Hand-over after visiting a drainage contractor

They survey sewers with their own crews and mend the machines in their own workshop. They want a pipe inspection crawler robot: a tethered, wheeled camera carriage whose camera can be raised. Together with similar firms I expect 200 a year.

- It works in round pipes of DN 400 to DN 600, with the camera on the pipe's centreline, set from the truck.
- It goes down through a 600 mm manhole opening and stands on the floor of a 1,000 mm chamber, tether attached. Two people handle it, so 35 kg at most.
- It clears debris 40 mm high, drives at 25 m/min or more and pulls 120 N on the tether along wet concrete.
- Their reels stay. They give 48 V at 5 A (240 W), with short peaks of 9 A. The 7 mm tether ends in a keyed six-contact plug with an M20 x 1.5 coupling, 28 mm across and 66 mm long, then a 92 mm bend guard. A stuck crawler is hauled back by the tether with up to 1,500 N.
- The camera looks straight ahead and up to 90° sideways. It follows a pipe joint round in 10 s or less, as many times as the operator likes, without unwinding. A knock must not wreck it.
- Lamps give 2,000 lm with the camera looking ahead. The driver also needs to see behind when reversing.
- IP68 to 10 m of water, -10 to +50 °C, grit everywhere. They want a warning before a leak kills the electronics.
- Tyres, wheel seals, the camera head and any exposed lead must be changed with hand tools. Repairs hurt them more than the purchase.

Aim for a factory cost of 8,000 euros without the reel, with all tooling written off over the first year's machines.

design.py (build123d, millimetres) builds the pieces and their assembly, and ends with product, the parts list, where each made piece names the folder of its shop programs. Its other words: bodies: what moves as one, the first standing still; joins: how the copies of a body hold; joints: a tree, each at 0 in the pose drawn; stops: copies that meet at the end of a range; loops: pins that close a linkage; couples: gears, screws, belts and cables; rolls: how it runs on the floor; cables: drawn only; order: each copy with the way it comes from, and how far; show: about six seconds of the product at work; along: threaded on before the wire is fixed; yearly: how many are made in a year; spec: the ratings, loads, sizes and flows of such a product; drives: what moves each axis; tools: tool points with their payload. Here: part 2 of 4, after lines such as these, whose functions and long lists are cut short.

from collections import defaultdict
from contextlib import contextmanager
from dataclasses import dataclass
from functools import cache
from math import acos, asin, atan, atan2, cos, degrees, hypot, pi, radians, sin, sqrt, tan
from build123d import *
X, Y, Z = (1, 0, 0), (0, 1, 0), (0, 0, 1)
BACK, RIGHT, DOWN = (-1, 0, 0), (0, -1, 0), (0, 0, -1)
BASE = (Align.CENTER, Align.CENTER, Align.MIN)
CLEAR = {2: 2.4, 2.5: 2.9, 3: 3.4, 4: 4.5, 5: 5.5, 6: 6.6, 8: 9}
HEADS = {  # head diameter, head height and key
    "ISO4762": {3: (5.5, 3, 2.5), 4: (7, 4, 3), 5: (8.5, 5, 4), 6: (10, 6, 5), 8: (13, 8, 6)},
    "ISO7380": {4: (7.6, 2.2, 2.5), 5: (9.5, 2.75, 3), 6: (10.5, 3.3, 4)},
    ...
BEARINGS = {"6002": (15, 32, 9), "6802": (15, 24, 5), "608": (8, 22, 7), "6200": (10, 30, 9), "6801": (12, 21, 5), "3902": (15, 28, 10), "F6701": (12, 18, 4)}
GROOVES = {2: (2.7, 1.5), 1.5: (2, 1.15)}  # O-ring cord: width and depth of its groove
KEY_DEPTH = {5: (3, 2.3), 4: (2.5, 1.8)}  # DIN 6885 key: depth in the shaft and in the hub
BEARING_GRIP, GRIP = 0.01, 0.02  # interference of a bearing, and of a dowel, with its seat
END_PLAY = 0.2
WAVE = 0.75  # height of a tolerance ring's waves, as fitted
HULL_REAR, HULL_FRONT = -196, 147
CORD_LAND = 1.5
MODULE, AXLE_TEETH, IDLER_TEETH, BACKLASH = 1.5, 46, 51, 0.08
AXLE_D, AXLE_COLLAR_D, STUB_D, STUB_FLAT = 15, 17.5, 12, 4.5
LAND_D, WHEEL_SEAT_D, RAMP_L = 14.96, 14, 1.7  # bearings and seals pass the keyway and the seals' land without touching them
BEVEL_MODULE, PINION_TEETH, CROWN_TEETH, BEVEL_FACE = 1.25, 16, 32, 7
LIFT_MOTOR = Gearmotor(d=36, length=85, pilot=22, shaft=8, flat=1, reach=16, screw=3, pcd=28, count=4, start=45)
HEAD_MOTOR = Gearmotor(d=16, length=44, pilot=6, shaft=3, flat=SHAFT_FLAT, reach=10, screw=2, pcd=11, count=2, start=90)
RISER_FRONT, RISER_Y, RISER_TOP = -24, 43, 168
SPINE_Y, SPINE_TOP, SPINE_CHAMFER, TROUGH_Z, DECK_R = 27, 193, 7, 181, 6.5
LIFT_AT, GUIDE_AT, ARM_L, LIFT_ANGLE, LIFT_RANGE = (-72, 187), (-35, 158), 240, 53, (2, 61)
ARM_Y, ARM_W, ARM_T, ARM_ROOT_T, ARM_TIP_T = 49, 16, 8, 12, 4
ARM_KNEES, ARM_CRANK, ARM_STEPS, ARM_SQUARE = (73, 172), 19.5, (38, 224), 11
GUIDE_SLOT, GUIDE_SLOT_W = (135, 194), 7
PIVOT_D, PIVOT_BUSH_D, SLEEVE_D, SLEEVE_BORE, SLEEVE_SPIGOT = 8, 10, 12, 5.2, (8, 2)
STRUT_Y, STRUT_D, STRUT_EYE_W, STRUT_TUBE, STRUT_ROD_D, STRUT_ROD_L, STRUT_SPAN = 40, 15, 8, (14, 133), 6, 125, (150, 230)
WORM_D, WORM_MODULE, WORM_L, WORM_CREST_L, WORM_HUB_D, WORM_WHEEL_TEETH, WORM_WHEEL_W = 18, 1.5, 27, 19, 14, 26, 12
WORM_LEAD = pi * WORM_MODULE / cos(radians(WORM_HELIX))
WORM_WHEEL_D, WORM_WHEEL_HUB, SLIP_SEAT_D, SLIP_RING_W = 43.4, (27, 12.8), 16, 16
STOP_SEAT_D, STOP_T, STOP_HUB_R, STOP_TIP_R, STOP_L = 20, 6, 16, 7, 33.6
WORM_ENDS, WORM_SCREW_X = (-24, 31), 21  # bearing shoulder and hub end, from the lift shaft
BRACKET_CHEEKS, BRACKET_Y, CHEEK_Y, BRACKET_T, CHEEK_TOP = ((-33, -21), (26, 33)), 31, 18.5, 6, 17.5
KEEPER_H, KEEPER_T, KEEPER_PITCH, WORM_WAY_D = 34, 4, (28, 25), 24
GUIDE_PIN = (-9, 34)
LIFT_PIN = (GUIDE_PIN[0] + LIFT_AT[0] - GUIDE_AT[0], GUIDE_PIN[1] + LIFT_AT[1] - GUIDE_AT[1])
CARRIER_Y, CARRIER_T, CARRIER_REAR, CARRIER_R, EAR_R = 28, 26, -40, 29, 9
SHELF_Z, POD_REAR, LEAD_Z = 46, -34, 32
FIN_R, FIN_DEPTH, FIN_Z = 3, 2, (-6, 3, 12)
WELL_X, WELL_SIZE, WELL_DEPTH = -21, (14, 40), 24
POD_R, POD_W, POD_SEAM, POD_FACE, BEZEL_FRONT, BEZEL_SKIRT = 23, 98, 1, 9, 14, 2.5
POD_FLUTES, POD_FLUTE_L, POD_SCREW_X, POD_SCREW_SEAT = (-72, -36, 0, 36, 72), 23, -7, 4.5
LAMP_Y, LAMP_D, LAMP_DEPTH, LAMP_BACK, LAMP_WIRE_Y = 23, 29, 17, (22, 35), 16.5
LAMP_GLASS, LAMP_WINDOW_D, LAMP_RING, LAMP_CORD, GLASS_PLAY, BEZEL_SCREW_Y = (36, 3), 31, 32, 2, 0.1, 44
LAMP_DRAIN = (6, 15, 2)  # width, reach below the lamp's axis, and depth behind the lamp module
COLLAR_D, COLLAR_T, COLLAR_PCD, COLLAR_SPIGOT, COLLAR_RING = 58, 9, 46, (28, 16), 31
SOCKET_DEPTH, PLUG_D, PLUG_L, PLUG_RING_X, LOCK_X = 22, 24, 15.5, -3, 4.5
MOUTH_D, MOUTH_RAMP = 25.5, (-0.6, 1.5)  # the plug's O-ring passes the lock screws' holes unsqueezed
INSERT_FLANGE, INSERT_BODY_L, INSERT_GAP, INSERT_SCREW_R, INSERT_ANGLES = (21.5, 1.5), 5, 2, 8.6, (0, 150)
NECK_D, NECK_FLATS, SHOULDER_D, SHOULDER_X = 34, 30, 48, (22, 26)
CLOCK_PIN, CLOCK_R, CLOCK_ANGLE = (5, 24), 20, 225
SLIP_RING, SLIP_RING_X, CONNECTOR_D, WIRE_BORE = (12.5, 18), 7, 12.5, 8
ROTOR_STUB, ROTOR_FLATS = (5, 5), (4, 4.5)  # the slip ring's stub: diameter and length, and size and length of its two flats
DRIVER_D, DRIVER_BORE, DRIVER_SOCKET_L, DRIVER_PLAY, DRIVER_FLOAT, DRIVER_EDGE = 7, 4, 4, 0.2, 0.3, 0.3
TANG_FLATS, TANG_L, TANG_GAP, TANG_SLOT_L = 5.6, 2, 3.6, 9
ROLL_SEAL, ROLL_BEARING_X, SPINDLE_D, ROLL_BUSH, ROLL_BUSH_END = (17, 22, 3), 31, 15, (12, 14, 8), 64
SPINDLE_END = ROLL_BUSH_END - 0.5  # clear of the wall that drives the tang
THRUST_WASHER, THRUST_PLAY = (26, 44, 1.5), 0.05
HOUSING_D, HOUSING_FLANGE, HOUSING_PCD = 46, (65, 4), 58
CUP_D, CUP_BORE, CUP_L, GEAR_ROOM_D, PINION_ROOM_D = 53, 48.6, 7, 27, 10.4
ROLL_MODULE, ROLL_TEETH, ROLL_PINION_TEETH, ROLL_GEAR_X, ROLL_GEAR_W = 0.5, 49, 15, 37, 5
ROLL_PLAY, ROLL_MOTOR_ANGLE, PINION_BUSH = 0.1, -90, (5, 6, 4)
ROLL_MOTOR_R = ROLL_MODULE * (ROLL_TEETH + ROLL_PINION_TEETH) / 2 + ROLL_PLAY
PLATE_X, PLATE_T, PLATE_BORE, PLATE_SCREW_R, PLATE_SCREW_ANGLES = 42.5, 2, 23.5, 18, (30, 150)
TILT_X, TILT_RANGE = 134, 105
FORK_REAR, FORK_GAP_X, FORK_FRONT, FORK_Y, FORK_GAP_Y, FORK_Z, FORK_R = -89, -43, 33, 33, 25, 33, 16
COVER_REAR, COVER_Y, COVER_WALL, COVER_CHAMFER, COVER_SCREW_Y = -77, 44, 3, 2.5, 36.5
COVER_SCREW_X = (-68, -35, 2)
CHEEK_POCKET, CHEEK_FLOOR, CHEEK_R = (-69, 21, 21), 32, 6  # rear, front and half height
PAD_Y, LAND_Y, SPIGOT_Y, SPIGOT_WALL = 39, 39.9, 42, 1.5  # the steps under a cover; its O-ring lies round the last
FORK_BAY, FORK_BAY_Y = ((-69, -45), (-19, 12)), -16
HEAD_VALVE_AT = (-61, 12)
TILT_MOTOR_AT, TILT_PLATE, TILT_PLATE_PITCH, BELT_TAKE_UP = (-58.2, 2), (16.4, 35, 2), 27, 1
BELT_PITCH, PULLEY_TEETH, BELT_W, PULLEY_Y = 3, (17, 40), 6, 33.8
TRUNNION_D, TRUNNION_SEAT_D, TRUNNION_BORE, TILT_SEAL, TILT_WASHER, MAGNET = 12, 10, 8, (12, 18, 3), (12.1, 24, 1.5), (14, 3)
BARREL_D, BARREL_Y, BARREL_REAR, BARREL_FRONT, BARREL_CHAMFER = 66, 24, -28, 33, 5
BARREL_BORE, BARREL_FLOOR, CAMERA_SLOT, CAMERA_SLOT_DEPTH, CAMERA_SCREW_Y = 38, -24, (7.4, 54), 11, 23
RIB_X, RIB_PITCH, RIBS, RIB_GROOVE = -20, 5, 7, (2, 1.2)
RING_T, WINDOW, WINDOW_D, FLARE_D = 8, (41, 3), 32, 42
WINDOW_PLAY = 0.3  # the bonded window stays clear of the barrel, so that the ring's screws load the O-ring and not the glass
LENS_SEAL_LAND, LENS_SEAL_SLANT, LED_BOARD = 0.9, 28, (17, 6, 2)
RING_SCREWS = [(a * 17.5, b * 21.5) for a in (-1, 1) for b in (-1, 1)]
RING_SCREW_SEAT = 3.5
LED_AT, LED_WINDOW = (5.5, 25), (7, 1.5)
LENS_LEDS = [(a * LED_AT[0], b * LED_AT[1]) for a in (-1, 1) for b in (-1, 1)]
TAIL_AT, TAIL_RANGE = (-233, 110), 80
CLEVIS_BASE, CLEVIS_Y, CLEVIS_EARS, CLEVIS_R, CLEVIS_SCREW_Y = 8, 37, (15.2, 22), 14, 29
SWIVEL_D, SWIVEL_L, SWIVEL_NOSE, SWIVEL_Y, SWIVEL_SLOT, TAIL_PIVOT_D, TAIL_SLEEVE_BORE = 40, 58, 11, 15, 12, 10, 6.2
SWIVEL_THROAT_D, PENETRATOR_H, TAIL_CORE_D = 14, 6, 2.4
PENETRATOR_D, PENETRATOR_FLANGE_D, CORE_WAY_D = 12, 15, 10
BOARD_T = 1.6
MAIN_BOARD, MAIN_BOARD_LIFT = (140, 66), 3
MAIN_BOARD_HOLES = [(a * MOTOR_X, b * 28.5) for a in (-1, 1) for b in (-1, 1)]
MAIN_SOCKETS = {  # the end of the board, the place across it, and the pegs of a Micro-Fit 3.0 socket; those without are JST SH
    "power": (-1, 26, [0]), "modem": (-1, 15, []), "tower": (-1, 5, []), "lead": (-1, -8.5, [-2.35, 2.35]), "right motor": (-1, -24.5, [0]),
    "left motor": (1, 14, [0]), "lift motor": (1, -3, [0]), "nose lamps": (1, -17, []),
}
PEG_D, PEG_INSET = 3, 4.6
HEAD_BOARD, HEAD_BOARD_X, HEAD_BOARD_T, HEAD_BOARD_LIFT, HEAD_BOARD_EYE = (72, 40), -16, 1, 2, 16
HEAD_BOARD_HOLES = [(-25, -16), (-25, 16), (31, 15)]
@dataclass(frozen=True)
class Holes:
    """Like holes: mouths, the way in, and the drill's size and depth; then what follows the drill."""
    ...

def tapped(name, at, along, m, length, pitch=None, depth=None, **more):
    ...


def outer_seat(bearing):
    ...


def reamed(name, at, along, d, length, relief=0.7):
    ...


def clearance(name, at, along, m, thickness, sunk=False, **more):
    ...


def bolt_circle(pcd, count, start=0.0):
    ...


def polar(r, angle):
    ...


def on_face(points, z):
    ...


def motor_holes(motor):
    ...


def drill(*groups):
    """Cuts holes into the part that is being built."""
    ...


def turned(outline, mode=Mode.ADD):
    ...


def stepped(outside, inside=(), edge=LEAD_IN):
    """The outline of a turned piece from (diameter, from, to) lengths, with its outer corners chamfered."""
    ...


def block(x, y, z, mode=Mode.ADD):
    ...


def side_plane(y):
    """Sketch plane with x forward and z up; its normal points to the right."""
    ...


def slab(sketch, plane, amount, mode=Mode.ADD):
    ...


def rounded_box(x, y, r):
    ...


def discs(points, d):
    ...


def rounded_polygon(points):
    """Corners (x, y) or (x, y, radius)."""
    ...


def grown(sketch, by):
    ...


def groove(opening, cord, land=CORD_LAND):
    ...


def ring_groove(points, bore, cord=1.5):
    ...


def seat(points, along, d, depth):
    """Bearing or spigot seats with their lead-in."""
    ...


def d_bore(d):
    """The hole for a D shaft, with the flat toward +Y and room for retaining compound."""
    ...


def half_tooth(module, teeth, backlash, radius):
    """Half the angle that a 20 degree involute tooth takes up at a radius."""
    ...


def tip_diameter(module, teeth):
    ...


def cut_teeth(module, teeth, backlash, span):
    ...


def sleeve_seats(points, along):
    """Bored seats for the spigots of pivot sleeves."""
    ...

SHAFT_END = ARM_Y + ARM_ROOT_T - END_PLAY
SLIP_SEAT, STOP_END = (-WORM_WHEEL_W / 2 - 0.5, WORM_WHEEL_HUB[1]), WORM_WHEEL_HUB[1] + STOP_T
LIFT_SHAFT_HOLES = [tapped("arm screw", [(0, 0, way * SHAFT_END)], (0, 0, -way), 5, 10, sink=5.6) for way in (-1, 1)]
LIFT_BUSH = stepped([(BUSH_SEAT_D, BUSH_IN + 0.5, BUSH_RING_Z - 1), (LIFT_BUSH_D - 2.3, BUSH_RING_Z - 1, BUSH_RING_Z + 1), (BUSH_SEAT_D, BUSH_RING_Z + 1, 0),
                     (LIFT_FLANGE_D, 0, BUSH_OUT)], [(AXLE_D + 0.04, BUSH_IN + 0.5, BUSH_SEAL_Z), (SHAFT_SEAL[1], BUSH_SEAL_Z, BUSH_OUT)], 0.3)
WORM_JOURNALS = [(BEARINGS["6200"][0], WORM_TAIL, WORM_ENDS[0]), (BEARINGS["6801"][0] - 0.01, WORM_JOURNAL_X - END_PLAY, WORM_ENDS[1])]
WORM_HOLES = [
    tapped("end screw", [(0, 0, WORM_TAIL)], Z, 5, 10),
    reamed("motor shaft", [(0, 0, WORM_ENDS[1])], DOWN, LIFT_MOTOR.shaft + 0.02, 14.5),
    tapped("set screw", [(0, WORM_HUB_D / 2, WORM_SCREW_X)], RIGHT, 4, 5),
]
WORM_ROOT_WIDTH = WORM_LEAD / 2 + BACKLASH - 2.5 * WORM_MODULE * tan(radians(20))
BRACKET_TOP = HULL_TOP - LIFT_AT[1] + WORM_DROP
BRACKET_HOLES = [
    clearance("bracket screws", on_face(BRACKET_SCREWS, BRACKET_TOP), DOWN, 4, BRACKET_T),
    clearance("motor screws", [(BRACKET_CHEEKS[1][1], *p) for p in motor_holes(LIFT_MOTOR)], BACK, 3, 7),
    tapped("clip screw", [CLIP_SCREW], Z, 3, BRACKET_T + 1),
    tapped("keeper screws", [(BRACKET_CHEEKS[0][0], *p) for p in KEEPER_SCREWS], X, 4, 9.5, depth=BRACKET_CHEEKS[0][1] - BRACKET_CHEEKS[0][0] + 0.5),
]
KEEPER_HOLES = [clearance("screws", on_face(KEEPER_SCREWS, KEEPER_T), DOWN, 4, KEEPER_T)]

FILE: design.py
def lift_shaft_outline(stock=0.0):
    """Its journals and the tolerance ring's seat are hardened and ground."""
    return stepped([(LAND_D + 2 * stock, -SHAFT_END, SLIP_SEAT[0]), (SLIP_SEAT_D + 2 * stock, *SLIP_SEAT), (STOP_SEAT_D, SLIP_SEAT[1], STOP_END), (LAND_D + 2 * stock, STOP_END, SHAFT_END)])


def make_lift_shaft():
    with BuildPart() as shaft:
        turned(lift_shaft_outline())
        for way in (-1, 1):
            block((way * SLIP_SEAT_D / 2, way * STOP_SEAT_D), (-STOP_SEAT_D, STOP_SEAT_D), (SLIP_SEAT[1], STOP_END), Mode.SUBTRACT)
        with BuildSketch() as waste:
            Circle(AXLE_D)
            Rectangle(ARM_SQUARE - 0.03, ARM_SQUARE - 0.03, rotation=LIFT_ANGLE, mode=Mode.SUBTRACT)
        for way in (-1, 1):
            slab(waste.sketch, Plane.XY.offset(way * ARM_Y), way * ARM_ROOT_T, Mode.SUBTRACT)
        drill(*LIFT_SHAFT_HOLES)
    return shaft.part


def make_turned(outline, *holes):
    with BuildPart() as piece:
        turned(outline)
        drill(*holes)
    return piece.part


def make_lift_bush():
    return make_turned(LIFT_BUSH)


def make_lift_stop():
    # Its tip meets the bracket's rear cheek with the lift down, and the front cheek with the lift up
    lowest = degrees(asin((BRACKET_CHEEKS[0][1] + STOP_TIP_R) / STOP_L))
    flank = degrees(acos((STOP_HUB_R - STOP_TIP_R) / STOP_L))
    (a, b), (c, d) = polar(STOP_HUB_R, flank), polar(STOP_TIP_R, flank)
    finger = discs([(STOP_L, 0)], 2 * STOP_TIP_R) + rounded_polygon([(a, -b), (STOP_L + c, -d), (STOP_L + c, d), (a, b)])
    with BuildSketch() as hole:
        Circle(STOP_SEAT_D / 2 + 0.05)
        Rectangle(SLIP_SEAT_D + 0.1, 2 * STOP_SEAT_D, mode=Mode.INTERSECT)
    with BuildPart() as stop:
        with BuildSketch():
            Circle(STOP_HUB_R)
            add(finger, rotation=180 + lowest + LIFT_ANGLE - LIFT_RANGE[0])
            add(hole.sketch, mode=Mode.SUBTRACT)
        extrude(amount=STOP_T)
    return stop.part


def worm_outline(stock=0.0):
    """The thread's ends are chamfered to its root."""
    tail, nose = ((d + 2 * stock, *span) for d, *span in WORM_JOURNALS)
    return stepped([tail, (WORM_HUB_D, tail[2], -WORM_L / 2), (WORM_D + 2 * WORM_MODULE, -WORM_CREST_L / 2, WORM_CREST_L / 2), (WORM_HUB_D, WORM_L / 2, nose[1]), nose])


def make_worm():
    root, depth = WORM_D / 2 - 1.25 * WORM_MODULE, 2.4 * WORM_MODULE
    foot, mouth = WORM_ROOT_WIDTH / 2, WORM_ROOT_WIDTH / 2 + depth * tan(radians(20))
    section = Face(Wire.make_polygon([(root, 0, -foot), (root + depth, 0, -mouth), (root + depth, 0, mouth), (root, 0, foot)]))
    turn = Solid.sweep(section, Wire(Edge.make_helix(WORM_LEAD, WORM_LEAD, root)), is_frenet=True)
    with BuildPart() as worm:
        turned(worm_outline())
        for k in range(-4, 4):
            add(Pos(0, 0, k * WORM_LEAD) * Rot(0, 0, 90) * turn, mode=Mode.SUBTRACT)
        drill(*WORM_HOLES)
    return worm.part


def make_worm_bracket():
    (rear, lip), (back, front) = BRACKET_CHEEKS
    with BuildPart() as bracket:
        block((rear, front), (-BRACKET_Y, BRACKET_Y), (BRACKET_TOP - BRACKET_T, BRACKET_TOP))
        for cheek in BRACKET_CHEEKS:
            block(cheek, (-CHEEK_Y, CHEEK_Y), (BRACKET_TOP, CHEEK_TOP))
        seat([(rear, 0, 0)], X, outer_seat("6200"), BEARINGS["6200"][2])
        slab(discs([(0, 0)], WORM_WAY_D), Plane.YZ.offset(rear), lip - rear, Mode.SUBTRACT)
        seat([(front, 0, 0)], BACK, LIFT_MOTOR.pilot + 0.1, front - WORM_ENDS[1])
        slab(discs([(0, 0)], outer_seat("6801")), Plane.YZ.offset(front), back - front, Mode.SUBTRACT)
        drill(*BRACKET_HOLES)
    return bracket.part


def make_bearing_keeper():
    # It takes the worm's thrust in one direction, and the bracket's shoulder in the other
    with BuildPart() as keeper:
        with BuildSketch():
            RectangleRounded(2 * CHEEK_Y, KEEPER_H, 4)
            Circle(WORM_WAY_D / 2, mode=Mode.SUBTRACT)
        extrude(amount=KEEPER_T)
        drill(*KEEPER_HOLES)
    return keeper.part


# ================================================================ Lift arms
STRUT_PIN = (ARM_KNEES[0], ARM_CRANK)


def arm_holes(way):
    """way: 1 for the right arm, whose steps lie toward +Z, and -1 for the left."""
    return [
        reamed("tip bush", [(ARM_L, 0, way * ARM_TIP_T)], (0, 0, -way), PIVOT_BUSH_D, ARM_TIP_T + 1),
        tapped("strut screw", [(*STRUT_PIN, way * ARM_T)], (0, 0, -way), 5, ARM_T + 1.7),
        Holes("pilot for the square", [(0, 0, way * ARM_ROOT_T)], (0, 0, -way), ARM_SQUARE, ARM_ROOT_T + 0.5),
        Holes("tooling hole", [(16, 0, way * ARM_ROOT_T)], (0, 0, -way), 4, ARM_ROOT_T + 0.5),
    ]


def arm_outline():
    half, (first, second) = ARM_W / 2, ARM_KNEES
    bend = degrees(atan2(ARM_CRANK, ARM_L - second))
    u, v = polar(half, 90 - bend)
    shift = half * tan(radians(bend / 2))
    with BuildSketch() as outline:
        add(rounded_polygon([(-9, -14, 7), (first + shift, ARM_CRANK - half, 20), (second - shift, ARM_CRANK - half, 20), (ARM_L - u, -v),
                             (ARM_L + u, v), (second + shift, ARM_CRANK + half, 20), (first - shift, ARM_CRANK + half, 20), (-15, 9, 7)]))
        with Locations((ARM_L, 0)):
            Circle(half)
    return outline.sketch


def make_right_lift_arm():
    with BuildPart() as arm:
        extrude(arm_outline(), ARM_ROOT_T)
        for x, thickness in zip(ARM_STEPS, (ARM_T, ARM_TIP_T)):
            block((x, 2 * ARM_L), (-ARM_L, ARM_L), (thickness, ARM_ROOT_T), Mode.SUBTRACT)
        Box(ARM_SQUARE, ARM_SQUARE, ARM_ROOT_T, align=BASE, mode=Mode.SUBTRACT)
        sleeve_seats([(*STRUT_PIN, 0)], Z)
        drill(*arm_holes(1))
    return arm.part


def make_left_lift_arm():
    return mirror(make_right_lift_arm(), Plane.XY)


GUIDE_ARM_EYES = [(0, 0), (ARM_L, 0)]


def make_guide_arm():
    with BuildPart() as arm:
        with BuildSketch():
            SlotCenterPoint((ARM_L / 2, 0), (ARM_L, 0), ARM_W)
            with Locations((sum(GUIDE_SLOT) / 2, 0)):
                SlotOverall(GUIDE_SLOT[1] - GUIDE_SLOT[0], GUIDE_SLOT_W, mode=Mode.SUBTRACT)
            add(discs(GUIDE_ARM_EYES, PIVOT_BUSH_D), mode=Mode.SUBTRACT)
        extrude(amount=ARM_TIP_T)
    return arm.part


def sleeve(length, eye):
    """A spacer with a spigot that is pressed in, and the journal that an eye of that width turns on."""
    start, end = -SLEEVE_SPIGOT[1], length + eye + 2 * END_PLAY
    return stepped([(SLEEVE_SPIGOT[0] + GRIP, start, 0), (SLEEVE_D, 0, length), (PIVOT_D - 0.06, length, end)], [(SLEEVE_BORE, start, end)], 0.3)


STRUT_GAP = ARM_Y - STRUT_Y - STRUT_EYE_W / 2 - END_PLAY
LONG_SLEEVE = sleeve(ARM_Y - CARRIER_Y - END_PLAY, ARM_TIP_T)
SHORT_SLEEVE = sleeve(ARM_Y - RISER_Y - END_PLAY, ARM_TIP_T)
STRUT_SLEEVE = sleeve(STRUT_GAP, STRUT_EYE_W)


def make_long_sleeve():
    return make_turned(LONG_SLEEVE)


def make_short_sleeve():
    return make_turned(SHORT_SLEEVE)


def make_strut_sleeve():
    return make_turned(STRUT_SLEEVE)


# ================================================================ Carrier and lamp pod
COLLAR_SCREWS = bolt_circle(COLLAR_PCD, 4)
CARRIER_HOLES = [
    tapped("collar screws", [(0, *p) for p in COLLAR_SCREWS], BACK, 4, 8.2),
    tapped("pod screw", [(POD_SCREW_X, 0, SHELF_Z)], DOWN, 4, 9.6),
    Holes("wire way", [(WELL_X + 2, 0, SHELF_Z - WELL_DEPTH)], DOWN, 9, 14),
    *[tapped("pivots", [(x, way * CARRIER_Y, z) for x, z in (GUIDE_PIN, LIFT_PIN)], (0, -way, 0), 5, 15) for way in (-1, 1)],
    tapped("lead socket", [(CARRIER_REAR, 0, LEAD_Z)], X, 16, 15.2, pitch=1.5),
]


def well_outline():
    return rounded_box((WELL_X - WELL_SIZE[0] / 2, WELL_X + WELL_SIZE[0] / 2), (-WELL_SIZE[1] / 2, WELL_SIZE[1] / 2), DECK_R)


def make_carrier():
    ear_rear, ear_top = LIFT_PIN[0] - EAR_R, LIFT_PIN[1] + EAR_R
    side = rounded_polygon([(0, -CARRIER_R), (0, SHELF_Z), (POD_REAR, SHELF_Z), (POD_REAR, ear_top), (ear_rear, ear_top, EAR_R - 1),
                            (ear_rear, SHELF_Z + 10, 6), (CARRIER_REAR, SHELF_Z + 2, DECK_R), (CARRIER_REAR, LEAD_Z - 13),
                            (-CARRIER_T, LEAD_Z - 21, DECK_R), (-CARRIER_T, -CARRIER_R)])
    front = rounded_polygon([(-CARRIER_Y, -CARRIER_R, CARRIER_Y - 3), (CARRIER_Y, -CARRIER_R, CARRIER_Y - 3), (CARRIER_Y, ear_top), (-CARRIER_Y, ear_top)])
    with BuildPart() as carrier:
        slab(side, side_plane(CARRIER_Y), 2 * CARRIER_Y)
        slab(front, Plane.YZ, ear_rear, Mode.INTERSECT)
        # Cooling flutes down both sides
        flutes = [(way * (CARRIER_Y + FIN_R - FIN_DEPTH), z) for way in (-1, 1) for z in FIN_Z]
        slab(discs(flutes, 2 * FIN_R), Plane.YZ, -CARRIER_T + 2, Mode.SUBTRACT)
        seat([(0, 0, 0)], BACK, COLLAR_SPIGOT[0], SOCKET_DEPTH)
        slab(ring_groove([(0, 0)], COLLAR_RING), Plane.YZ, -GROOVES[1.5][1], Mode.SUBTRACT)
        # The well for the plugs between the lead's socket, the lamps and the head's socket
        slab(well_outline(), Plane.XY.offset(SHELF_Z), -WELL_DEPTH, Mode.SUBTRACT)
        for pivots in CARRIER_HOLES[3:5]:
            sleeve_seats(pivots.at, pivots.along)
        drill(*CARRIER_HOLES)
    return carrier.part


def pod_outline(inset=0.0):
    with BuildSketch() as outline:
        SlotOverall(POD_W - 2 * inset, 2 * (POD_R - inset))
    return outline.sketch


LAMPS = [(way * LAMP_Y, 0) for way in (-1, 1)]
BEZEL_SCREWS = [(way * BEZEL_SCREW_Y, 0) for way in (-1, 1)]
POD_HOLES = [
    clearance("pod screw", [(POD_SCREW_X, 0, POD_R)], DOWN, 4, 2 * POD_R, seat=(7.5, POD_SCREW_SEAT)),
    Holes("wire ways", [(WELL_X, way * LAMP_WIRE_Y, -POD_R) for way in (-1, 1)], Z, 6, POD_R - 3),
    tapped("bezel screws", [(POD_FACE, *p) for p in BEZEL_SCREWS], BACK, 2.5, 5.7),
]
BEZEL_HOLES = [clearance("bezel screws", [(BEZEL_FRONT, *p) for p in BEZEL_SCREWS], BACK, 2.5, BEZEL_FRONT - POD_FACE, sunk=True)]


def make_lamp_pod():
    flutes = [polar(POD_R + FIN_R - FIN_DEPTH, angle) for angle in POD_FLUTES]
    with BuildPart() as pod:
        slab(pod_outline(), Plane.YZ.offset(POD_REAR), POD_SEAM - END_PLAY - POD_REAR)
        slab(pod_outline(BEZEL_SKIRT + 0.1), Plane.YZ.offset(POD_REAR), POD_FACE - POD_REAR)
        slab(discs([(way * (POD_W / 2 - POD_R + y), z) for way in (-1, 1) for y, z in flutes], 2 * FIN_R), Plane.YZ.offset(POD_REAR), POD_FLUTE_L, Mode.SUBTRACT)
        for d, depth in ((LAMP_D, LAMP_DEPTH), LAMP_BACK):
            slab(discs(LAMPS, d), Plane.YZ.offset(POD_FACE), -depth, Mode.SUBTRACT)
        # Grooves past the glued lamp modules, by which water gets to the wire ways and down to the carrier's moisture sensor
        for y, z in LAMPS:
            drain = rounded_box((y - LAMP_DRAIN[0] / 2, y + LAMP_DRAIN[0] / 2), (z - LAMP_DRAIN[1], z), 1.5)
            slab(drain, Plane.YZ.offset(POD_FACE), -LAMP_DEPTH - LAMP_DRAIN[2], Mode.SUBTRACT)
        slab(ring_groove(LAMPS, LAMP_RING, LAMP_CORD), Plane.YZ.offset(POD_FACE), -GROOVES[LAMP_CORD][1], Mode.SUBTRACT)
        slab(groove(well_outline(), 1.5), Plane.XY.offset(-POD_R), GROOVES[1.5][1], Mode.SUBTRACT)
        drill(*POD_HOLES)
    return pod.part


def make_lamp_bezel():
    with BuildPart() as bezel:
        slab(pod_outline(), Plane.YZ.offset(POD_SEAM), BEZEL_FRONT - POD_SEAM)
        slab(discs(LAMPS, LAMP_WINDOW_D), Plane.YZ, BEZEL_FRONT, Mode.SUBTRACT)
        front = bezel.faces().sort_by(Axis.X)[-1]
        chamfer(front.outer_wire().edges(), 2)
        chamfer([e for w in bezel.faces().sort_by(Axis.X)[-1].inner_wires() for e in w.edges()], 1)
        slab(pod_outline(BEZEL_SKIRT), Plane.YZ, POD_FACE, Mode.SUBTRACT)
        slab(discs(LAMPS, LAMP_GLASS[0] + 0.4), Plane.YZ, POD_FACE + LAMP_GLASS[1] + GLASS_PLAY, Mode.SUBTRACT)
        drill(*BEZEL_HOLES)
    return bezel.part


# ================================================================ Neck and roll joint; z runs along the roll axis, x to the left
CLOCK_AT = polar(CLOCK_R, CLOCK_ANGLE)
PLUG_END, LOCK_ANGLES = COLLAR_T - PLUG_L, (135, 315)
SOCKET_FLOOR = PLUG_END - 2 * INSERT_FLANGE[1] - INSERT_GAP
# The inserts' screws are unevenly spaced, so that each goes in one way only
PLUG_SCREWS, SOCKET_SCREWS = ([polar(INSERT_SCREW_R, a + turn) for a in INSERT_ANGLES] for turn in (0, 90))
COLLAR = stepped([(COLLAR_SPIGOT[0] - 0.04, -COLLAR_SPIGOT[1], 0), (COLLAR_D, 0, COLLAR_T)],
                 [(CONNECTOR_D + 0.1, -COLLAR_SPIGOT[1], SOCKET_FLOOR), (PLUG_D, SOCKET_FLOOR, MOUTH_RAMP[0]), (MOUTH_D, MOUTH_RAMP[1], COLLAR_T)], 0.5)
COLLAR_HOLES = [
    clearance("collar screws", on_face(COLLAR_SCREWS, COLLAR_T), DOWN, 4, COLLAR_T, sunk=True),
    reamed("clocking pin", [(*CLOCK_AT, COLLAR_T)], DOWN, CLOCK_PIN[0] + 0.03, COLLAR_T + 1),
    tapped("socket screws", on_face(SOCKET_SCREWS, -COLLAR_SPIGOT[1]), Z, 2, COLLAR_SPIGOT[1] + SOCKET_FLOOR + 1),
    *[tapped("lock screw", [(*polar(COLLAR_D / 2, a), LOCK_X)], (*polar(-1, a), 0), 4, 18) for a in LOCK_ANGLES],
]
CIRCLIP_X, LOCK_D = ROLL_GEAR_X + ROLL_GEAR_W, MOUTH_D - 2
NECK_HOLES = [
    reamed("clocking pin", [(*CLOCK_AT, SHOULDER_X[1])], DOWN, CLOCK_PIN[0] - GRIP, SHOULDER_X[1] - SHOULDER_X[0] + 1),
    tapped("plug screws", on_face(PLUG_SCREWS, PLUG_END), Z, 2, 4),
]
FORK_X = TILT_X + FORK_REAR
HOUSING_START, HOUSING_END, CUP_RING_X = SHOULDER_X[1] + 0.4, FORK_X + CUP_L - END_PLAY, FORK_X + 3
ROLL_SEAL_X, GEAR_ROOM_X = ROLL_BEARING_X - ROLL_SEAL[2] - 0.4, ROLL_BEARING_X + BEARINGS["6802"][2]
HOUSING_SCREWS = bolt_circle(HOUSING_PCD, 4, 45)
THRUST_SEAT = SHOULDER_X[1] + THRUST_PLAY + THRUST_WASHER[2]
ROLL_HOUSING = stepped([(THRUST_WASHER[0] - 0.1, HOUSING_START, THRUST_SEAT), (HOUSING_D, THRUST_SEAT, FORK_X - HOUSING_FLANGE[1]),
                        (HOUSING_FLANGE[0], FORK_X - HOUSING_FLANGE[1], FORK_X),
                        (CUP_D - 0.04, FORK_X, CUP_RING_X - 1), (CUP_D - 2.3, CUP_RING_X - 1, CUP_RING_X + 1), (CUP_D - 0.04, CUP_RING_X + 1, HOUSING_END)],
                       [(ROLL_SEAL[0] + 1, HOUSING_START, ROLL_SEAL_X), (ROLL_SEAL[1], ROLL_SEAL_X, ROLL_BEARING_X), (outer_seat("6802"), ROLL_BEARING_X, GEAR_ROOM_X),
                        (GEAR_ROOM_D, GEAR_ROOM_X, PLATE_X), (CUP_BORE, PLATE_X, HOUSING_END)], 0.3)
ROLL_MOTOR_AT = polar(ROLL_MOTOR_R, ROLL_MOTOR_ANGLE)
ROLL_MOTOR_SCREWS = [(ROLL_MOTOR_AT[0] + u, ROLL_MOTOR_AT[1] + v) for u, v in bolt_circle(HEAD_MOTOR.pcd, 2, ROLL_MOTOR_ANGLE + 90)]
PLATE_PILOT_D = HEAD_MOTOR.pilot + 0.1
PLATE_SCREWS = [polar(PLATE_SCREW_R, a) for a in PLATE_SCREW_ANGLES]
MOTOR_PLATE_HOLES = [clearance("motor screws", on_face(ROLL_MOTOR_SCREWS, 0), Z, 2, PLATE_T, sunk=True)]
ROLL_HOUSING_HOLES = [
    clearance("housing screws", on_face(HOUSING_SCREWS, FORK_X - HOUSING_FLANGE[1]), Z, 2.5, HOUSING_FLANGE[1], sunk=True),
    tapped("plate screws", on_face(PLATE_SCREWS, PLATE_X), DOWN, 2.5, 4.8),
    reamed("pinion's bush", [(*ROLL_MOTOR_AT, GEAR_ROOM_X)], DOWN, PINION_BUSH[1], PINION_BUSH[2] + 0.3),
]
# The gear sits on a tolerance ring, which slips when the head is knocked or turned by hand
ROLL_GEAR = stepped([(tip_diameter(ROLL_MODULE, ROLL_TEETH), 0, ROLL_GEAR_W)], [(SPINDLE_D + 2 * WAVE, 0, ROLL_GEAR_W)], 0.2)
PINION_TAIL = GEAR_ROOM_X - PINION_BUSH[2] - ROLL_GEAR_X + END_PLAY
ROLL_PINION = stepped([(PINION_BUSH[0] - 0.04, PINION_TAIL, 0), (tip_diameter(ROLL_MODULE, ROLL_PINION_TEETH), 0, ROLL_GEAR_W)], edge=0.2)
ROTOR_END = SLIP_RING_X + SLIP_RING[1] + ROTOR_STUB[1]
DRIVER_SOCKET_FLOOR, TANG_ROOT = ROTOR_END + DRIVER_FLOAT, ROLL_BUSH_END - DRIVER_FLOAT
DRIVER_START, DRIVER_END = DRIVER_SOCKET_FLOOR - DRIVER_SOCKET_L, TANG_ROOT + TANG_L
DRIVER = stepped([(DRIVER_D, DRIVER_START, DRIVER_END)], edge=DRIVER_EDGE)

DRIVER_HOLES = [Holes("bore", [(0, 0, end)], way, DRIVER_BORE, (DRIVER_END - DRIVER_START) / 2 + 0.5, sink=mouth + 2 * DRIVER_EDGE)
                for end, way, mouth in ((DRIVER_START, Z, ROTOR_STUB[0] + DRIVER_PLAY), (DRIVER_END, DOWN, DRIVER_BORE))]


def neck_outline(stock=0.0):
    """The seal's land is hardened and ground. The head turns on a ball bearing behind the gear, and on a bush at the spindle's end."""
    plug, mouth, step = PLUG_D - 0.06, MOUTH_D - 0.06, CIRCLIP_X + 2.2
    return stepped([(plug, PLUG_END, PLUG_RING_X - 1), (PLUG_D - 2.3, PLUG_RING_X - 1, PLUG_RING_X + 1), (plug, PLUG_RING_X + 1, MOUTH_RAMP[0] + END_PLAY),
                    (mouth, MOUTH_RAMP[1] + END_PLAY, LOCK_X - 2.1), (LOCK_D, LOCK_X - 2.1, LOCK_X + 2.1), (mouth, LOCK_X + 2.1, COLLAR_T),
                    (NECK_D, COLLAR_T, SHOULDER_X[0]), (SHOULDER_D, *SHOULDER_X), (ROLL_SEAL[0] + 2 * stock, SHOULDER_X[1], ROLL_BEARING_X),
                    (SPINDLE_D, ROLL_BEARING_X, CIRCLIP_X), (14.3, CIRCLIP_X, CIRCLIP_X + 1.1), (SPINDLE_D, CIRCLIP_X + 1.1, step), (ROLL_BUSH[0] - 0.08, step, SPINDLE_END)],
                   [(SLIP_RING[0] + 0.1, PLUG_END, SLIP_RING_X + SLIP_RING[1]), (WIRE_BORE, SLIP_RING_X + SLIP_RING[1], SPINDLE_END)], 0.3)


def make_collar():
    return make_turned(COLLAR, *COLLAR_HOLES)


def make_neck():
    with BuildPart() as neck:
        turned(neck_outline())
        with BuildSketch() as waste:
            Circle(NECK_D)
            RegularPolygon(NECK_FLATS / 2, 6, major_radius=False, rotation=30, mode=Mode.SUBTRACT)
        slab(waste.sketch, Plane.XY.offset(COLLAR_T), SHOULDER_X[0] - COLLAR_T, Mode.SUBTRACT)
        drill(*NECK_HOLES)
    return neck.part


def make_roll_housing():
    with BuildPart() as housing:
        turned(ROLL_HOUSING)
        slab(discs([ROLL_MOTOR_AT], PINION_ROOM_D), Plane.XY.offset(GEAR_ROOM_X), PLATE_X - GEAR_ROOM_X, Mode.SUBTRACT)
        drill(*ROLL_HOUSING_HOLES)
    return housing.part


def make_roll_gear():
    with BuildPart() as gear:
        turned(ROLL_GEAR)
        cut_teeth(ROLL_MODULE, ROLL_TEETH, BACKLASH, (0, ROLL_GEAR_W))
    return gear.part


def make_roll_pinion():
    with BuildPart() as gear:
        turned(ROLL_PINION)
        slab(d_bore(HEAD_MOTOR.shaft), Plane.XY.offset(PINION_TAIL), ROLL_GEAR_W - PINION_TAIL, Mode.SUBTRACT)
        cut_teeth(ROLL_MODULE, ROLL_PINION_TEETH, BACKLASH, (0, ROLL_GEAR_W))
    return gear.part


def make_motor_plate():
    with BuildPart() as plate:
        with BuildSketch():
            Circle(CUP_BORE / 2 - 0.15)
            Circle(PLATE_BORE / 2, mode=Mode.SUBTRACT)
            add(discs([ROLL_MOTOR_AT], PLATE_PILOT_D), mode=Mode.SUBTRACT)
            add(discs(PLATE_SCREWS, CLEAR[2.5]), mode=Mode.SUBTRACT)
        extrude(amount=PLATE_T)
        drill(*MOTOR_PLATE_HOLES)
    return plate.part


def driver_socket():
    """Mates with the two flats on the stub of the capsule slip ring's rotor."""
    with BuildSketch() as socket:
        Circle((ROTOR_STUB[0] + DRIVER_PLAY) / 2)
        Rectangle(ROTOR_FLATS[0] + DRIVER_PLAY, DRIVER_D, mode=Mode.INTERSECT)
    return socket.sketch


def make_rotor_driver():
    # The fork turns the slip ring's rotor by this tube, which has play at both ends and keeps the leads off the spindle's bore
    flat, clear = TANG_FLATS / 2, DRIVER_D / 2 + 1
    with BuildPart() as driver:
        turned(DRIVER)
        drill(*DRIVER_HOLES)
        slab(driver_socket(), Plane.XY.offset(DRIVER_START), DRIVER_SOCKET_L, Mode.SUBTRACT)
        # The tang: two flats with their lead-in, and a gap by which the leads leave sideways
        with BuildSketch(Plane.YZ):
            Polygon((flat, TANG_ROOT), (clear, TANG_ROOT), (clear, DRIVER_END), (flat - DRIVER_EDGE, DRIVER_END), (flat, DRIVER_END - DRIVER_EDGE), align=None)
            mirror(about=Plane.YZ)
        extrude(amount=clear, both=True, mode=Mode.SUBTRACT)
        block((-clear, clear), (-TANG_GAP / 2, TANG_GAP / 2), (TANG_ROOT, DRIVER_END), Mode.SUBTRACT)
    return driver.part


# ================================================================ Fork and lens
PAD_INSET, SEAL_WALL = COVER_WALL + 0.1, SPIGOT_WALL + GROOVES[1.5][1]
CUP_FLOOR, BUSH_FLOOR = FORK_REAR + CUP_L, ROLL_BUSH_END - TILT_X
TILT_MOTOR_Y, TILT_SEAL_Y = TILT_PLATE[2] - CHEEK_FLOOR, FORK_GAP_Y + 0.8
TILT_MOTOR_SCREWS = motor_holes(HEAD_MOTOR)
TILT_PLATE_SCREWS = [(0, way * TILT_PLATE_PITCH / 2) for way in (-1, 1)]
TILT_PLATE_HOLES = [clearance("motor screws", on_face(TILT_MOTOR_SCREWS, TILT_PLATE[2]), DOWN, 2, TILT_PLATE[2], sunk=True)]
HEAD_BOARD_SCREWS = [(HEAD_BOARD_X + x, CHEEK_FLOOR, -y) for x, y in HEAD_BOARD_HOLES]
HEAD_VALVES = [(HEAD_VALVE_AT[0], way * HEAD_VALVE_AT[1], FORK_Z) for way in (-1, 1)]


def rim_screws(inset, sides):
    """Mouths of the screws round a cheek cover, by the way they go in."""
    ys = [way * COVER_SCREW_Y for way in sides]
    return [([(x, y, FORK_Z - inset) for x in COVER_SCREW_X for y in ys], DOWN),
            ([(x, y, inset - FORK_Z) for x in COVER_SCREW_X for y in ys], Z),
            ([(FORK_FRONT - inset, y, 0) for y in ys], BACK)]


FORK_HOLES = [
    tapped("housing screws", [(FORK_REAR, *p) for p in HOUSING_SCREWS], X, 2.5, 6.8),
    Holes("roll motor's bore", [(CUP_FLOOR, *ROLL_MOTOR_AT)], X, HEAD_MOTOR.d + 0.5, FORK_BAY[0][1] - CUP_FLOOR, point=180),
    tapped("tilt plate screws", [(TILT_MOTOR_AT[0] + u, TILT_MOTOR_Y, TILT_MOTOR_AT[1] + v) for u, v in TILT_PLATE_SCREWS], Y, 2.5, 4.8),
    tapped("board screws", HEAD_BOARD_SCREWS, RIGHT, 2, 3.7),
    tapped("valves", HEAD_VALVES, DOWN, 6, 7.6, depth=FORK_Z - FORK_BAY[1][1] + 1),
    *[tapped("cover screws", at, along, 2.5, 5.7) for at, along in rim_screws(PAD_INSET, (-1, 1))],
]
COVER_HOLES = [clearance("cover screws", at, along, 2.5, COVER_WALL, sunk=True) for at, along in rim_screws(0, (1,))]


def cheek_outline(rear, inset=0.0, corner=0.0):
    x, z, r = FORK_FRONT - inset, FORK_Z - inset, FORK_R - inset
    tail = [corner] if corner else []
    return rounded_polygon([(rear + inset, -z, *tail), (x, -z, r), (x, z, r), (rear + inset, z, *tail)])


def cheek_pocket():
    return rounded_box(CHEEK_POCKET[:2], (-CHEEK_POCKET[2], CHEEK_POCKET[2]), CHEEK_R)


def make_fork():
    (x, z), (width, height, _) = TILT_MOTOR_AT, TILT_PLATE
    with BuildPart() as fork:
        slab(cheek_outline(FORK_REAR), side_plane(FORK_Y), 2 * FORK_Y)
        slab(cheek_outline(COVER_REAR, PAD_INSET, 4), side_plane(PAD_Y), 2 * PAD_Y)
        # Each cover's O-ring is squeezed radially, so the rim screws only keep the cover on
        for y, wall in ((LAND_Y, SEAL_WALL - 0.05), (SPIGOT_Y, SPIGOT_WALL)):
            slab(grown(cheek_pocket(), wall), side_plane(y), 2 * y)
        block((FORK_GAP_X, FORK_FRONT), (-FORK_GAP_Y, FORK_GAP_Y), (-FORK_Z, FORK_Z), Mode.SUBTRACT)
        # Belt room on the right, board room on the left
        for way in (-1, 1):
            slab(cheek_pocket(), side_plane(way * SPIGOT_Y), way * (SPIGOT_Y - CHEEK_FLOOR), Mode.SUBTRACT)
            seat([(0, way * CHEEK_FLOOR, 0)], (0, -way, 0), outer_seat("F6701"), CHEEK_FLOOR - TILT_SEAL_Y)
        slab(discs([(0, 0)], TRUNNION_D + 0.5), side_plane(SPIGOT_Y), 2 * SPIGOT_Y, Mode.SUBTRACT)
        # Room for the tilt motor to slide, and for its plate
        slab(rounded_box(*FORK_BAY, CHEEK_R), side_plane(CHEEK_FLOOR), CHEEK_FLOOR - FORK_BAY_Y, Mode.SUBTRACT)
        with BuildSketch() as slot:
            with Locations(TILT_MOTOR_AT):
                SlotOverall(HEAD_MOTOR.d + 0.5 + 2 * BELT_TAKE_UP, HEAD_MOTOR.d + 0.5)
        slab(slot.sketch, side_plane(FORK_BAY_Y), CHEEK_FLOOR + FORK_BAY_Y, Mode.SUBTRACT)
        recess = rounded_box((x - width / 2 - BELT_TAKE_UP, x + width / 2 + BELT_TAKE_UP), (z - height / 2 - 0.1, z + height / 2 + 0.1), 3)
        slab(recess, side_plane(TILT_MOTOR_Y), TILT_PLATE[2], Mode.SUBTRACT)
        # Seats of the roll housing and of the spindle's bush
        seat([(FORK_REAR, 0, 0)], X, CUP_D, CUP_L)
        seat([(CUP_FLOOR, 0, 0)], X, ROLL_BUSH[1], BUSH_FLOOR - CUP_FLOOR)
        # The slot that drives the rotor driver's tang, and passes the slip ring's leads and their plugs
        with BuildSketch(Plane.YZ.offset(BUSH_FLOOR)):
            SlotOverall(TANG_SLOT_L, TANG_FLATS + DRIVER_PLAY)
        extrude(amount=TANG_L, mode=Mode.SUBTRACT)
        drill(*FORK_HOLES)
    return fork.part


def make_tilt_motor_plate():
    # It slides in its slots to tension the belt
    with BuildPart() as plate:
        with BuildSketch():
            RectangleRounded(*TILT_PLATE[:2], 3.5)
            Circle(PLATE_PILOT_D / 2, mode=Mode.SUBTRACT)
            with Locations(*TILT_PLATE_SCREWS):
                SlotOverall(CLEAR[2.5] + 2 * BELT_TAKE_UP, CLEAR[2.5], mode=Mode.SUBTRACT)
        extrude(amount=TILT_PLATE[2])
        drill(*TILT_PLATE_HOLES)
    return plate.part


COVER_LEDGE, COVER_LEAD_IN = PAD_Y + 0.1, 0.6


def make_cheek_cover():
    with BuildPart() as cover:
        slab(cheek_outline(COVER_REAR), side_plane(COVER_Y), COVER_Y - FORK_Y - END_PLAY)
        chamfer([e for e in cover.edges().group_by(Axis.Y)[-1] if e.center().X > COVER_REAR + 1], COVER_CHAMFER)
        slab(cheek_outline(COVER_REAR, COVER_WALL, 3.5), side_plane(COVER_LEDGE), COVER_LEDGE, Mode.SUBTRACT)
        slab(grown(cheek_pocket(), SEAL_WALL), side_plane(SPIGOT_Y), SPIGOT_Y, Mode.SUBTRACT)
        ledge = cover.faces().filter_by(Axis.Y).sort_by(Axis.Y)[1]
        chamfer(ledge.inner_wires()[0].edges(), COVER_LEAD_IN)
        drill(*COVER_HOLES)
    return cover.part


BARREL_R, CAMERA_SEAT = BARREL_D / 2, BARREL_FRONT - CAMERA_SLOT_DEPTH
WASHER_Y = FORK_GAP_Y - END_PLAY - TILT_WASHER[2]
CAMERA_SCREWS, LED_BOARDS = ([(0, way * y) for way in (-1, 1)] for y in (CAMERA_SCREW_Y, LED_AT[1]))
RIB_GROOVES = [RIB_X + k * RIB_PITCH for k in range(RIBS)]
BARREL = [(0, BARREL_REAR), (BARREL_R - BARREL_CHAMFER, BARREL_REAR), (BARREL_R, BARREL_REAR + BARREL_CHAMFER),
          *[(BARREL_R - RIB_GROOVE[1] * low, z + RIB_GROOVE[0] * far) for z in RIB_GROOVES for low, far in ((0, 0), (1, 0), (1, 1), (0, 1))],
          (BARREL_R, BARREL_FRONT), (BARREL_BORE / 2 + 0.2, BARREL_FRONT), (BARREL_BORE / 2, BARREL_FRONT - 0.2),
          (BARREL_BORE / 2, BARREL_FLOOR), (0, BARREL_FLOOR)]
BARREL_HOLES = [
    tapped("ring screws", on_face(RING_SCREWS, BARREL_FRONT), DOWN, 3, 6.3),
    tapped("camera screws", on_face(CAMERA_SCREWS, CAMERA_SEAT), DOWN, 2.5, 4.8),
    *[Holes("trunnion", [(way * WASHER_Y, 0, 0)], (-way, 0, 0), TRUNNION_SEAT_D - 0.25, 7.7, ream=TRUNNION_SEAT_D, length=7, sink=TRUNNION_SEAT_D + 0.4) for way in (-1, 1)],
]
WINDOW_SEAT = WINDOW[1] + WINDOW_PLAY
LENS_RING = [(WINDOW[0] / 2 + 0.1, 0), (BARREL_R, 0), (BARREL_R, RING_T - 1), (BARREL_R - 1, RING_T), (FLARE_D / 2, RING_T),
             (WINDOW_D / 2, WINDOW[1] + 0.8), (WINDOW_D / 2, WINDOW_SEAT), (WINDOW[0] / 2 + 0.1, WINDOW_SEAT)]
LED_WINDOW_SEAT = LED_WINDOW[1] + 0.5
LENS_RING_HOLES = [
    clearance("ring screws", on_face(RING_SCREWS, RING_T), DOWN, 3, RING_T, seat=(6, RING_SCREW_SEAT)),
    # The water presses each LED's window onto its ledge, below the ring's face; the holes stay bright, as reflectors
    Holes("lamp holes", on_face(LENS_LEDS, RING_T), DOWN, 5, RING_T + 0.5, seat=(LED_WINDOW[0] + 0.1, LED_WINDOW_SEAT)),
]


def barrel_flats(span):
    for way in (-1, 1):
        block((way * BARREL_Y, way * BARREL_D), (-BARREL_D, BARREL_D), span, Mode.SUBTRACT)


def lens_opening():
    """A lozenge round the window and both LED boards, which the front O-ring follows."""
    side, end = BARREL_BORE / 2 + 1, LED_BOARD[1] / 2 + 0.3
    nx, ny = polar(1, LENS_SEAL_SLANT)
    top = LED_AT[1] + end
    half = [((side - top * ny) / nx, -top, end), (side / nx, 0, side), ((side - top * ny) / nx, top, end)]
    return rounded_polygon(half + [(-x, -y, r) for x, y, r in half])


def make_lens_barrel():
    with BuildPart() as barrel:
        turned(BARREL)
        barrel_flats((BARREL_REAR, BARREL_FRONT))
        front = Plane.XY.offset(BARREL_FRONT)
        slab(rounded_box((-CAMERA_SLOT[0] / 2, CAMERA_SLOT[0] / 2), (-CAMERA_SLOT[1] / 2, CAMERA_SLOT[1] / 2), 3), front, -CAMERA_SLOT_DEPTH, Mode.SUBTRACT)
        # The ring presses the LED boards into these pockets, and the barrel cools them
        with BuildSketch() as pockets:
            with Locations(*LED_BOARDS):
                SlotOverall(LED_BOARD[0] + 0.4, LED_BOARD[1] + 0.4)
        slab(pockets.sketch, front, -LED_BOARD[2], Mode.SUBTRACT)
        slab(groove(lens_opening(), 1.5, LENS_SEAL_LAND), front, -GROOVES[1.5][1], Mode.SUBTRACT)
        for way in (-1, 1):
            slab(discs([(0, 0)], TILT_WASHER[1] + 0.2), Plane.YZ.offset(way * WASHER_Y), way * TILT_WASHER[2], Mode.SUBTRACT)
        drill(*BARREL_HOLES)
    return barrel.part


def make_lens_ring():
    with BuildPart() as ring:
        turned(LENS_RING)
        barrel_flats((0, RING_T))
        drill(*LENS_RING_HOLES)
    return ring.part


TILT_BEARING_Y = TILT_SEAL_Y + TILT_SEAL[2]
PULLEY_W = BELT_W + 1.2
JOURNAL_D, JOURNAL = TRUNNION_D - 0.01, (WASHER_Y, TILT_BEARING_Y + BEARINGS["F6701"][2])
PRESS_D, PRESS_SEAT = TRUNNION_SEAT_D + 0.03, (BARREL_BORE / 2, WASHER_Y)
PULLER_HOLE = tapped("puller thread", [(0, 0, PULLEY_Y + PULLEY_W)], DOWN, 5, 6)


def trunnion(end, bore, stock):
    """z is the distance from the tilt axis's middle. It is pressed in up to its shoulder, wet with sealing compound; seal and bearing then slide on."""
    return stepped([(PRESS_D + 2 * stock, *PRESS_SEAT), (JOURNAL_D + 2 * stock, *JOURNAL), (TRUNNION_D - 0.8, PULLEY_Y, PULLEY_Y), (TRUNNION_SEAT_D, PULLEY_Y, end)],
                   [(bore, PRESS_SEAT[0], end)], 0.2)


def drive_trunnion_outline(stock=0.0):
    return trunnion(PULLEY_Y + PULLEY_W, 0, stock)


def cable_trunnion_outline(stock=0.0):
    return trunnion(PULLEY_Y + MAGNET[1], TRUNNION_BORE, stock)


def make_drive_trunnion():
    return make_turned(drive_trunnion_outline(), PULLER_HOLE)


def make_cable_trunnion():
    return make_turned(cable_trunnion_outline())


# ================================================================ Tail
CLEVIS_X = HULL_REAR - TAIL_AT[0]
CLEVIS_HOLES = [
    clearance("screws", [(CLEVIS_X, way * CLEVIS_SCREW_Y, 0) for way in (-1, 1)], BACK, 6, CLEVIS_BASE),
    # The lip round the cores' way holds the penetrator in
    Holes("way for the cores", [(CLEVIS_X, 0, 0)], BACK, CORE_WAY_D, CLEVIS_BASE + 0.5, seat=(PENETRATOR_FLANGE_D + 0.4, PENETRATOR_H + 0.1)),
    reamed("pivot", [(0, CLEVIS_EARS[1], 0)], RIGHT, TAIL_PIVOT_D, 2 * CLEVIS_EARS[1] + 1),
]
SWIVEL = [(0, -SWIVEL_NOSE), (SWIVEL_D / 2, -SWIVEL_NOSE), (SWIVEL_D / 2, SWIVEL_L - 12), (SWIVEL_D / 2 - 6, SWIVEL_L), (0, SWIVEL_L)]
SWIVEL_HOLES = [
    tapped("tether socket", [(0, 0, SWIVEL_L)], DOWN, 20, 12.5, pitch=1.5, depth=22),
    Holes("throat, in which the cores bend", [(0, 0, SWIVEL_L)], DOWN, SWIVEL_THROAT_D, SWIVEL_L - CLEVIS_R + 0.5),
    *[tapped("pivot screw", [(0, way * SWIVEL_Y, 0)], (0, -way, 0), 6, SWIVEL_Y - SWIVEL_SLOT / 2 + 2) for way in (-1, 1)],
]
TAIL_SLEEVE_L = CLEVIS_EARS[1] - SWIVEL_Y + 2 * END_PLAY
TAIL_SLEEVE = stepped([(TAIL_PIVOT_D - 0.06, 0, TAIL_SLEEVE_L)], [(TAIL_SLEEVE_BORE, 0, TAIL_SLEEVE_L)], 0.3)


def make_tail_sleeve():
    return make_turned(TAIL_SLEEVE)


def make_tail_clevis():
    # The ears' square lower corners stop the swivel level
    ear = rounded_polygon([(-CLEVIS_R, -CLEVIS_R), (CLEVIS_X, -CLEVIS_R), (CLEVIS_X, CLEVIS_R), (-CLEVIS_R, CLEVIS_R, CLEVIS_R + 0.5)])
    with BuildPart() as clevis:
        block((CLEVIS_X - CLEVIS_BASE, CLEVIS_X), (-CLEVIS_Y, CLEVIS_Y), (-CLEVIS_R, CLEVIS_R))
        for y in (CLEVIS_EARS[1], -CLEVIS_EARS[0]):
            slab(ear, side_plane(y), CLEVIS_EARS[1] - CLEVIS_EARS[0])
        drill(*CLEVIS_HOLES)
    return clevis.part


def make_tail_swivel():
    nose = rounded_polygon([(-SWIVEL_NOSE, -SWIVEL_NOSE, 9), (SWIVEL_NOSE, -SWIVEL_NOSE, 9), (SWIVEL_NOSE, CLEVIS_R), (-SWIVEL_NOSE, CLEVIS_R)])
    with BuildPart() as swivel:
        turned(SWIVEL)
        block((-SWIVEL_D, SWIVEL_D), (-SWIVEL_D, SWIVEL_D), (-SWIVEL_NOSE, CLEVIS_R), Mode.SUBTRACT)
        for y in (SWIVEL_Y, -SWIVEL_SLOT / 2):
            slab(nose, side_plane(y), SWIVEL_Y - SWIVEL_SLOT / 2)
        drill(*SWIVEL_HOLES)
    return swivel.part


# ================================================================ Boards
def make_main_board():
    with BuildPart() as board:
        with BuildSketch():
            Rectangle(*MAIN_BOARD)
            add(discs(MAIN_BOARD_HOLES, 3.2), mode=Mode.SUBTRACT)
            add(discs([(end * (MAIN_BOARD[0] / 2 - PEG_INSET), y + peg) for end, y, pegs in MAIN_SOCKETS.values() for peg in pegs], PEG_D), mode=Mode.SUBTRACT)
        extrude(amount=BOARD_T)
    return board.part


def make_head_board():
    with BuildPart() as board:
        with BuildSketch():
            RectangleRounded(*HEAD_BOARD, 3.5)
            add(discs(HEAD_BOARD_HOLES, 2.2), mode=Mode.SUBTRACT)
            add(discs([(-HEAD_BOARD_X, 0)], HEAD_BOARD_EYE), mode=Mode.SUBTRACT)
        extrude(amount=HEAD_BOARD_T)
    return board.part


# ================================================================ Bought parts, drawn simply
def hexagon(flats, span, mode=Mode.ADD):
    with BuildSketch(Plane.XY.offset(span[0])) as outline:
        RegularPolygon(flats / 2, 6, major_radius=False)
    extrude(outline.sketch, span[1] - span[0], mode=mode)


@cache
def make_screw(name):
    standard, size = name.split()
    m, length = (float(v) for v in size[1:].split("x"))
    d, height, key = HEADS[standard][m]
    shank = [(0, -length), (0.38 * m, -length), (m / 2, 0.12 * m - length)]
    head, top = {
        "ISO4762": ([(m / 2, 0), (d / 2, 0), (d / 2, 0.9 * height), (0.45 * d, height)], height),
        "ISO7380": ([(m / 2, 0), (d / 2, 0), (d / 2, 0.15 * height), (0.4 * d, 0.65 * height), (0.22 * d, height)], height),
        "ISO7045": ([(m / 2, 0), (d / 2, 0), (d / 2, 0.45 * height), (0.3 * d, height)], height),
        "ISO10642": ([(m / 2, -height), (d / 2, 0)], 0),
        "ISO4026": ([(m / 2, 0)], 0),
    }[standard]
    with BuildPart() as screw:
        turned([*shank, *head, (0, top)])
        hexagon(key, (top - 0.5 * m, top), Mode.SUBTRACT)
    return screw.part


def make_ring(bore, outside, width, edge=0.0):
    return make_turned(stepped([(outside, 0, width)], [(bore, 0, width)], edge))


def make_dowel(d, length):
    return make_turned(stepped([(d, 0, length)], edge=d / 10))


def make_disc(d, thickness):
    return make_turned(stepped([(d, 0, thickness)], edge=0.3))


def make_lock_nut():
    with BuildPart() as nut:
        hexagon(8, (0, 4.7))
        Cylinder(3.6, 6.2, align=BASE)
        Cylinder(2.5, 6.2, align=BASE, mode=Mode.SUBTRACT)
    return nut.part


def make_inner_ring(name):
    bore, outside, width = BEARINGS[name]
    return make_ring(bore, bore + 0.32 * (outside - bore), width, 0.3)


def make_outer_ring(name):
    bore, outside, width = BEARINGS[name]
    steps = [(outside, 0, width - 0.8), (outside + 1.5, width - 0.8, width)] if name[0] == "F" else [(outside, 0, width)]
    return make_turned(stepped(steps, [(bore + 0.35 * (outside - bore), 0, width)], 0.3))


def make_lip_seal(bore, outside, width):
    r, big = bore / 2, outside / 2
    return make_turned([(r + 0.6, 0), (big - 0.3, 0), (big, 0.3), (big, width - 0.3), (big - 0.3, width), (r + 0.8, width), (r, 0.7 * width), (r, 0.5 * width)])


def make_o_ring(bore, cord=1.5):
    with BuildPart() as ring:
        Torus((bore + cord) / 2, cord / 2)
    return ring.part


def make_cord(opening, cord, land=CORD_LAND):
    path = grown(opening, land + GROOVES[cord][0] / 2).outer_wire()
    with BuildPart() as ring:
        with BuildSketch(Plane(path @ 0, z_dir=path % 0)):
            Circle(cord / 2)
        sweep(path=path)
    return ring.part


def make_key(width, length, d):
    """A parallel key as it lies in a shaft along Z, on its +X side."""
    with BuildPart() as key:
        with BuildSketch(Plane.YZ.offset(d / 2 - KEY_DEPTH[width][0])):
            SlotOverall(length, width, rotation=90)
        extrude(amount=width)
    return key.part


def make_motor_case(motor):
    """The face is at z = 0 and the shaft points to +Z."""
    r, cap = motor.d / 2, 0.1 * motor.length
    with BuildPart() as case:
        turned([(0, -motor.length), (0.85 * r, -motor.length), (0.85 * r, cap - motor.length), (r, cap - motor.length), (r, -0.3), (r - 0.3, 0),
                (motor.pilot / 2, 0), (motor.pilot / 2, 1.5), (motor.shaft / 2 + 0.05, 1.5), (motor.shaft / 2 + 0.05, -motor.reach), (0, -motor.reach)])
        slab(discs(motor_holes(motor), motor.screw), Plane.XY, -2 * motor.screw, Mode.SUBTRACT)
    return case.part


def motor_threads(motor):
    return [female(motor.screw, (*p, 0), (*p, -2 * motor.screw)) for p in motor_holes(motor)]


def make_motor_shaft(motor):
    with BuildPart() as shaft:
        turned(stepped([(motor.shaft, 0.1 - motor.reach, motor.reach)]))
        block((-motor.shaft, motor.shaft), (motor.shaft / 2 - motor.flat, motor.shaft), (2, motor.reach), Mode.SUBTRACT)
    return shaft.part


def make_bevel_gear(teeth, mate, back, hub, bore, flat, start):
    """A stock straight bevel gear with a D-shaped bore; the apex of its pitch cone is the origin."""
    m, cone = BEVEL_MODULE, atan(teeth / mate)
    heel = m * hypot(teeth, mate) / 2
    toe, virtual = heel - BEVEL_FACE, teeth / cos(cone)

    def at(along, height, aside=0.0):
        f = along / heel
        return along * sin(cone) + height * f * cos(cone), aside * f, along * cos(cone) - height * f * sin(cone)

    flank = []
    for height in (-1.25 * m, -0.6 * m, 0, 0.6 * m, 1.2 * m):
        radius = m * virtual / 2 + height
        u, v = polar(radius, 180 / virtual - half_tooth(m, virtual, 2 * BACKLASH, radius))
        flank.append((u - m * virtual / 2, v))
    section = flank + [(h, -v) for h, v in flank[::-1]]
    gap = Solid.make_loft([Wire.make_polygon([at(along, *p) for p in section]) for along in (toe - 1, heel + 1)], ruled=True)
    rim = [at(*p)[::2] for p in ((toe, -1.8 * m), (toe, m), (heel, m), (heel, -1.4 * m))]
    with BuildPart() as gear:
        turned([(0, rim[0][1]), *rim, (rim[-1][0], back), (hub[0] / 2, back), (hub[0] / 2, hub[1]), (0, hub[1])])
        with PolarLocations(0, teeth, start):
            add(gap, mode=Mode.SUBTRACT)
        with BuildSketch() as hole:
            Circle(bore / 2)
            with Locations((0, flat + bore / 2)):
                Rectangle(bore, bore, mode=Mode.SUBTRACT)
        extrude(hole.sketch, hub[1], mode=Mode.SUBTRACT)
    return gear.part
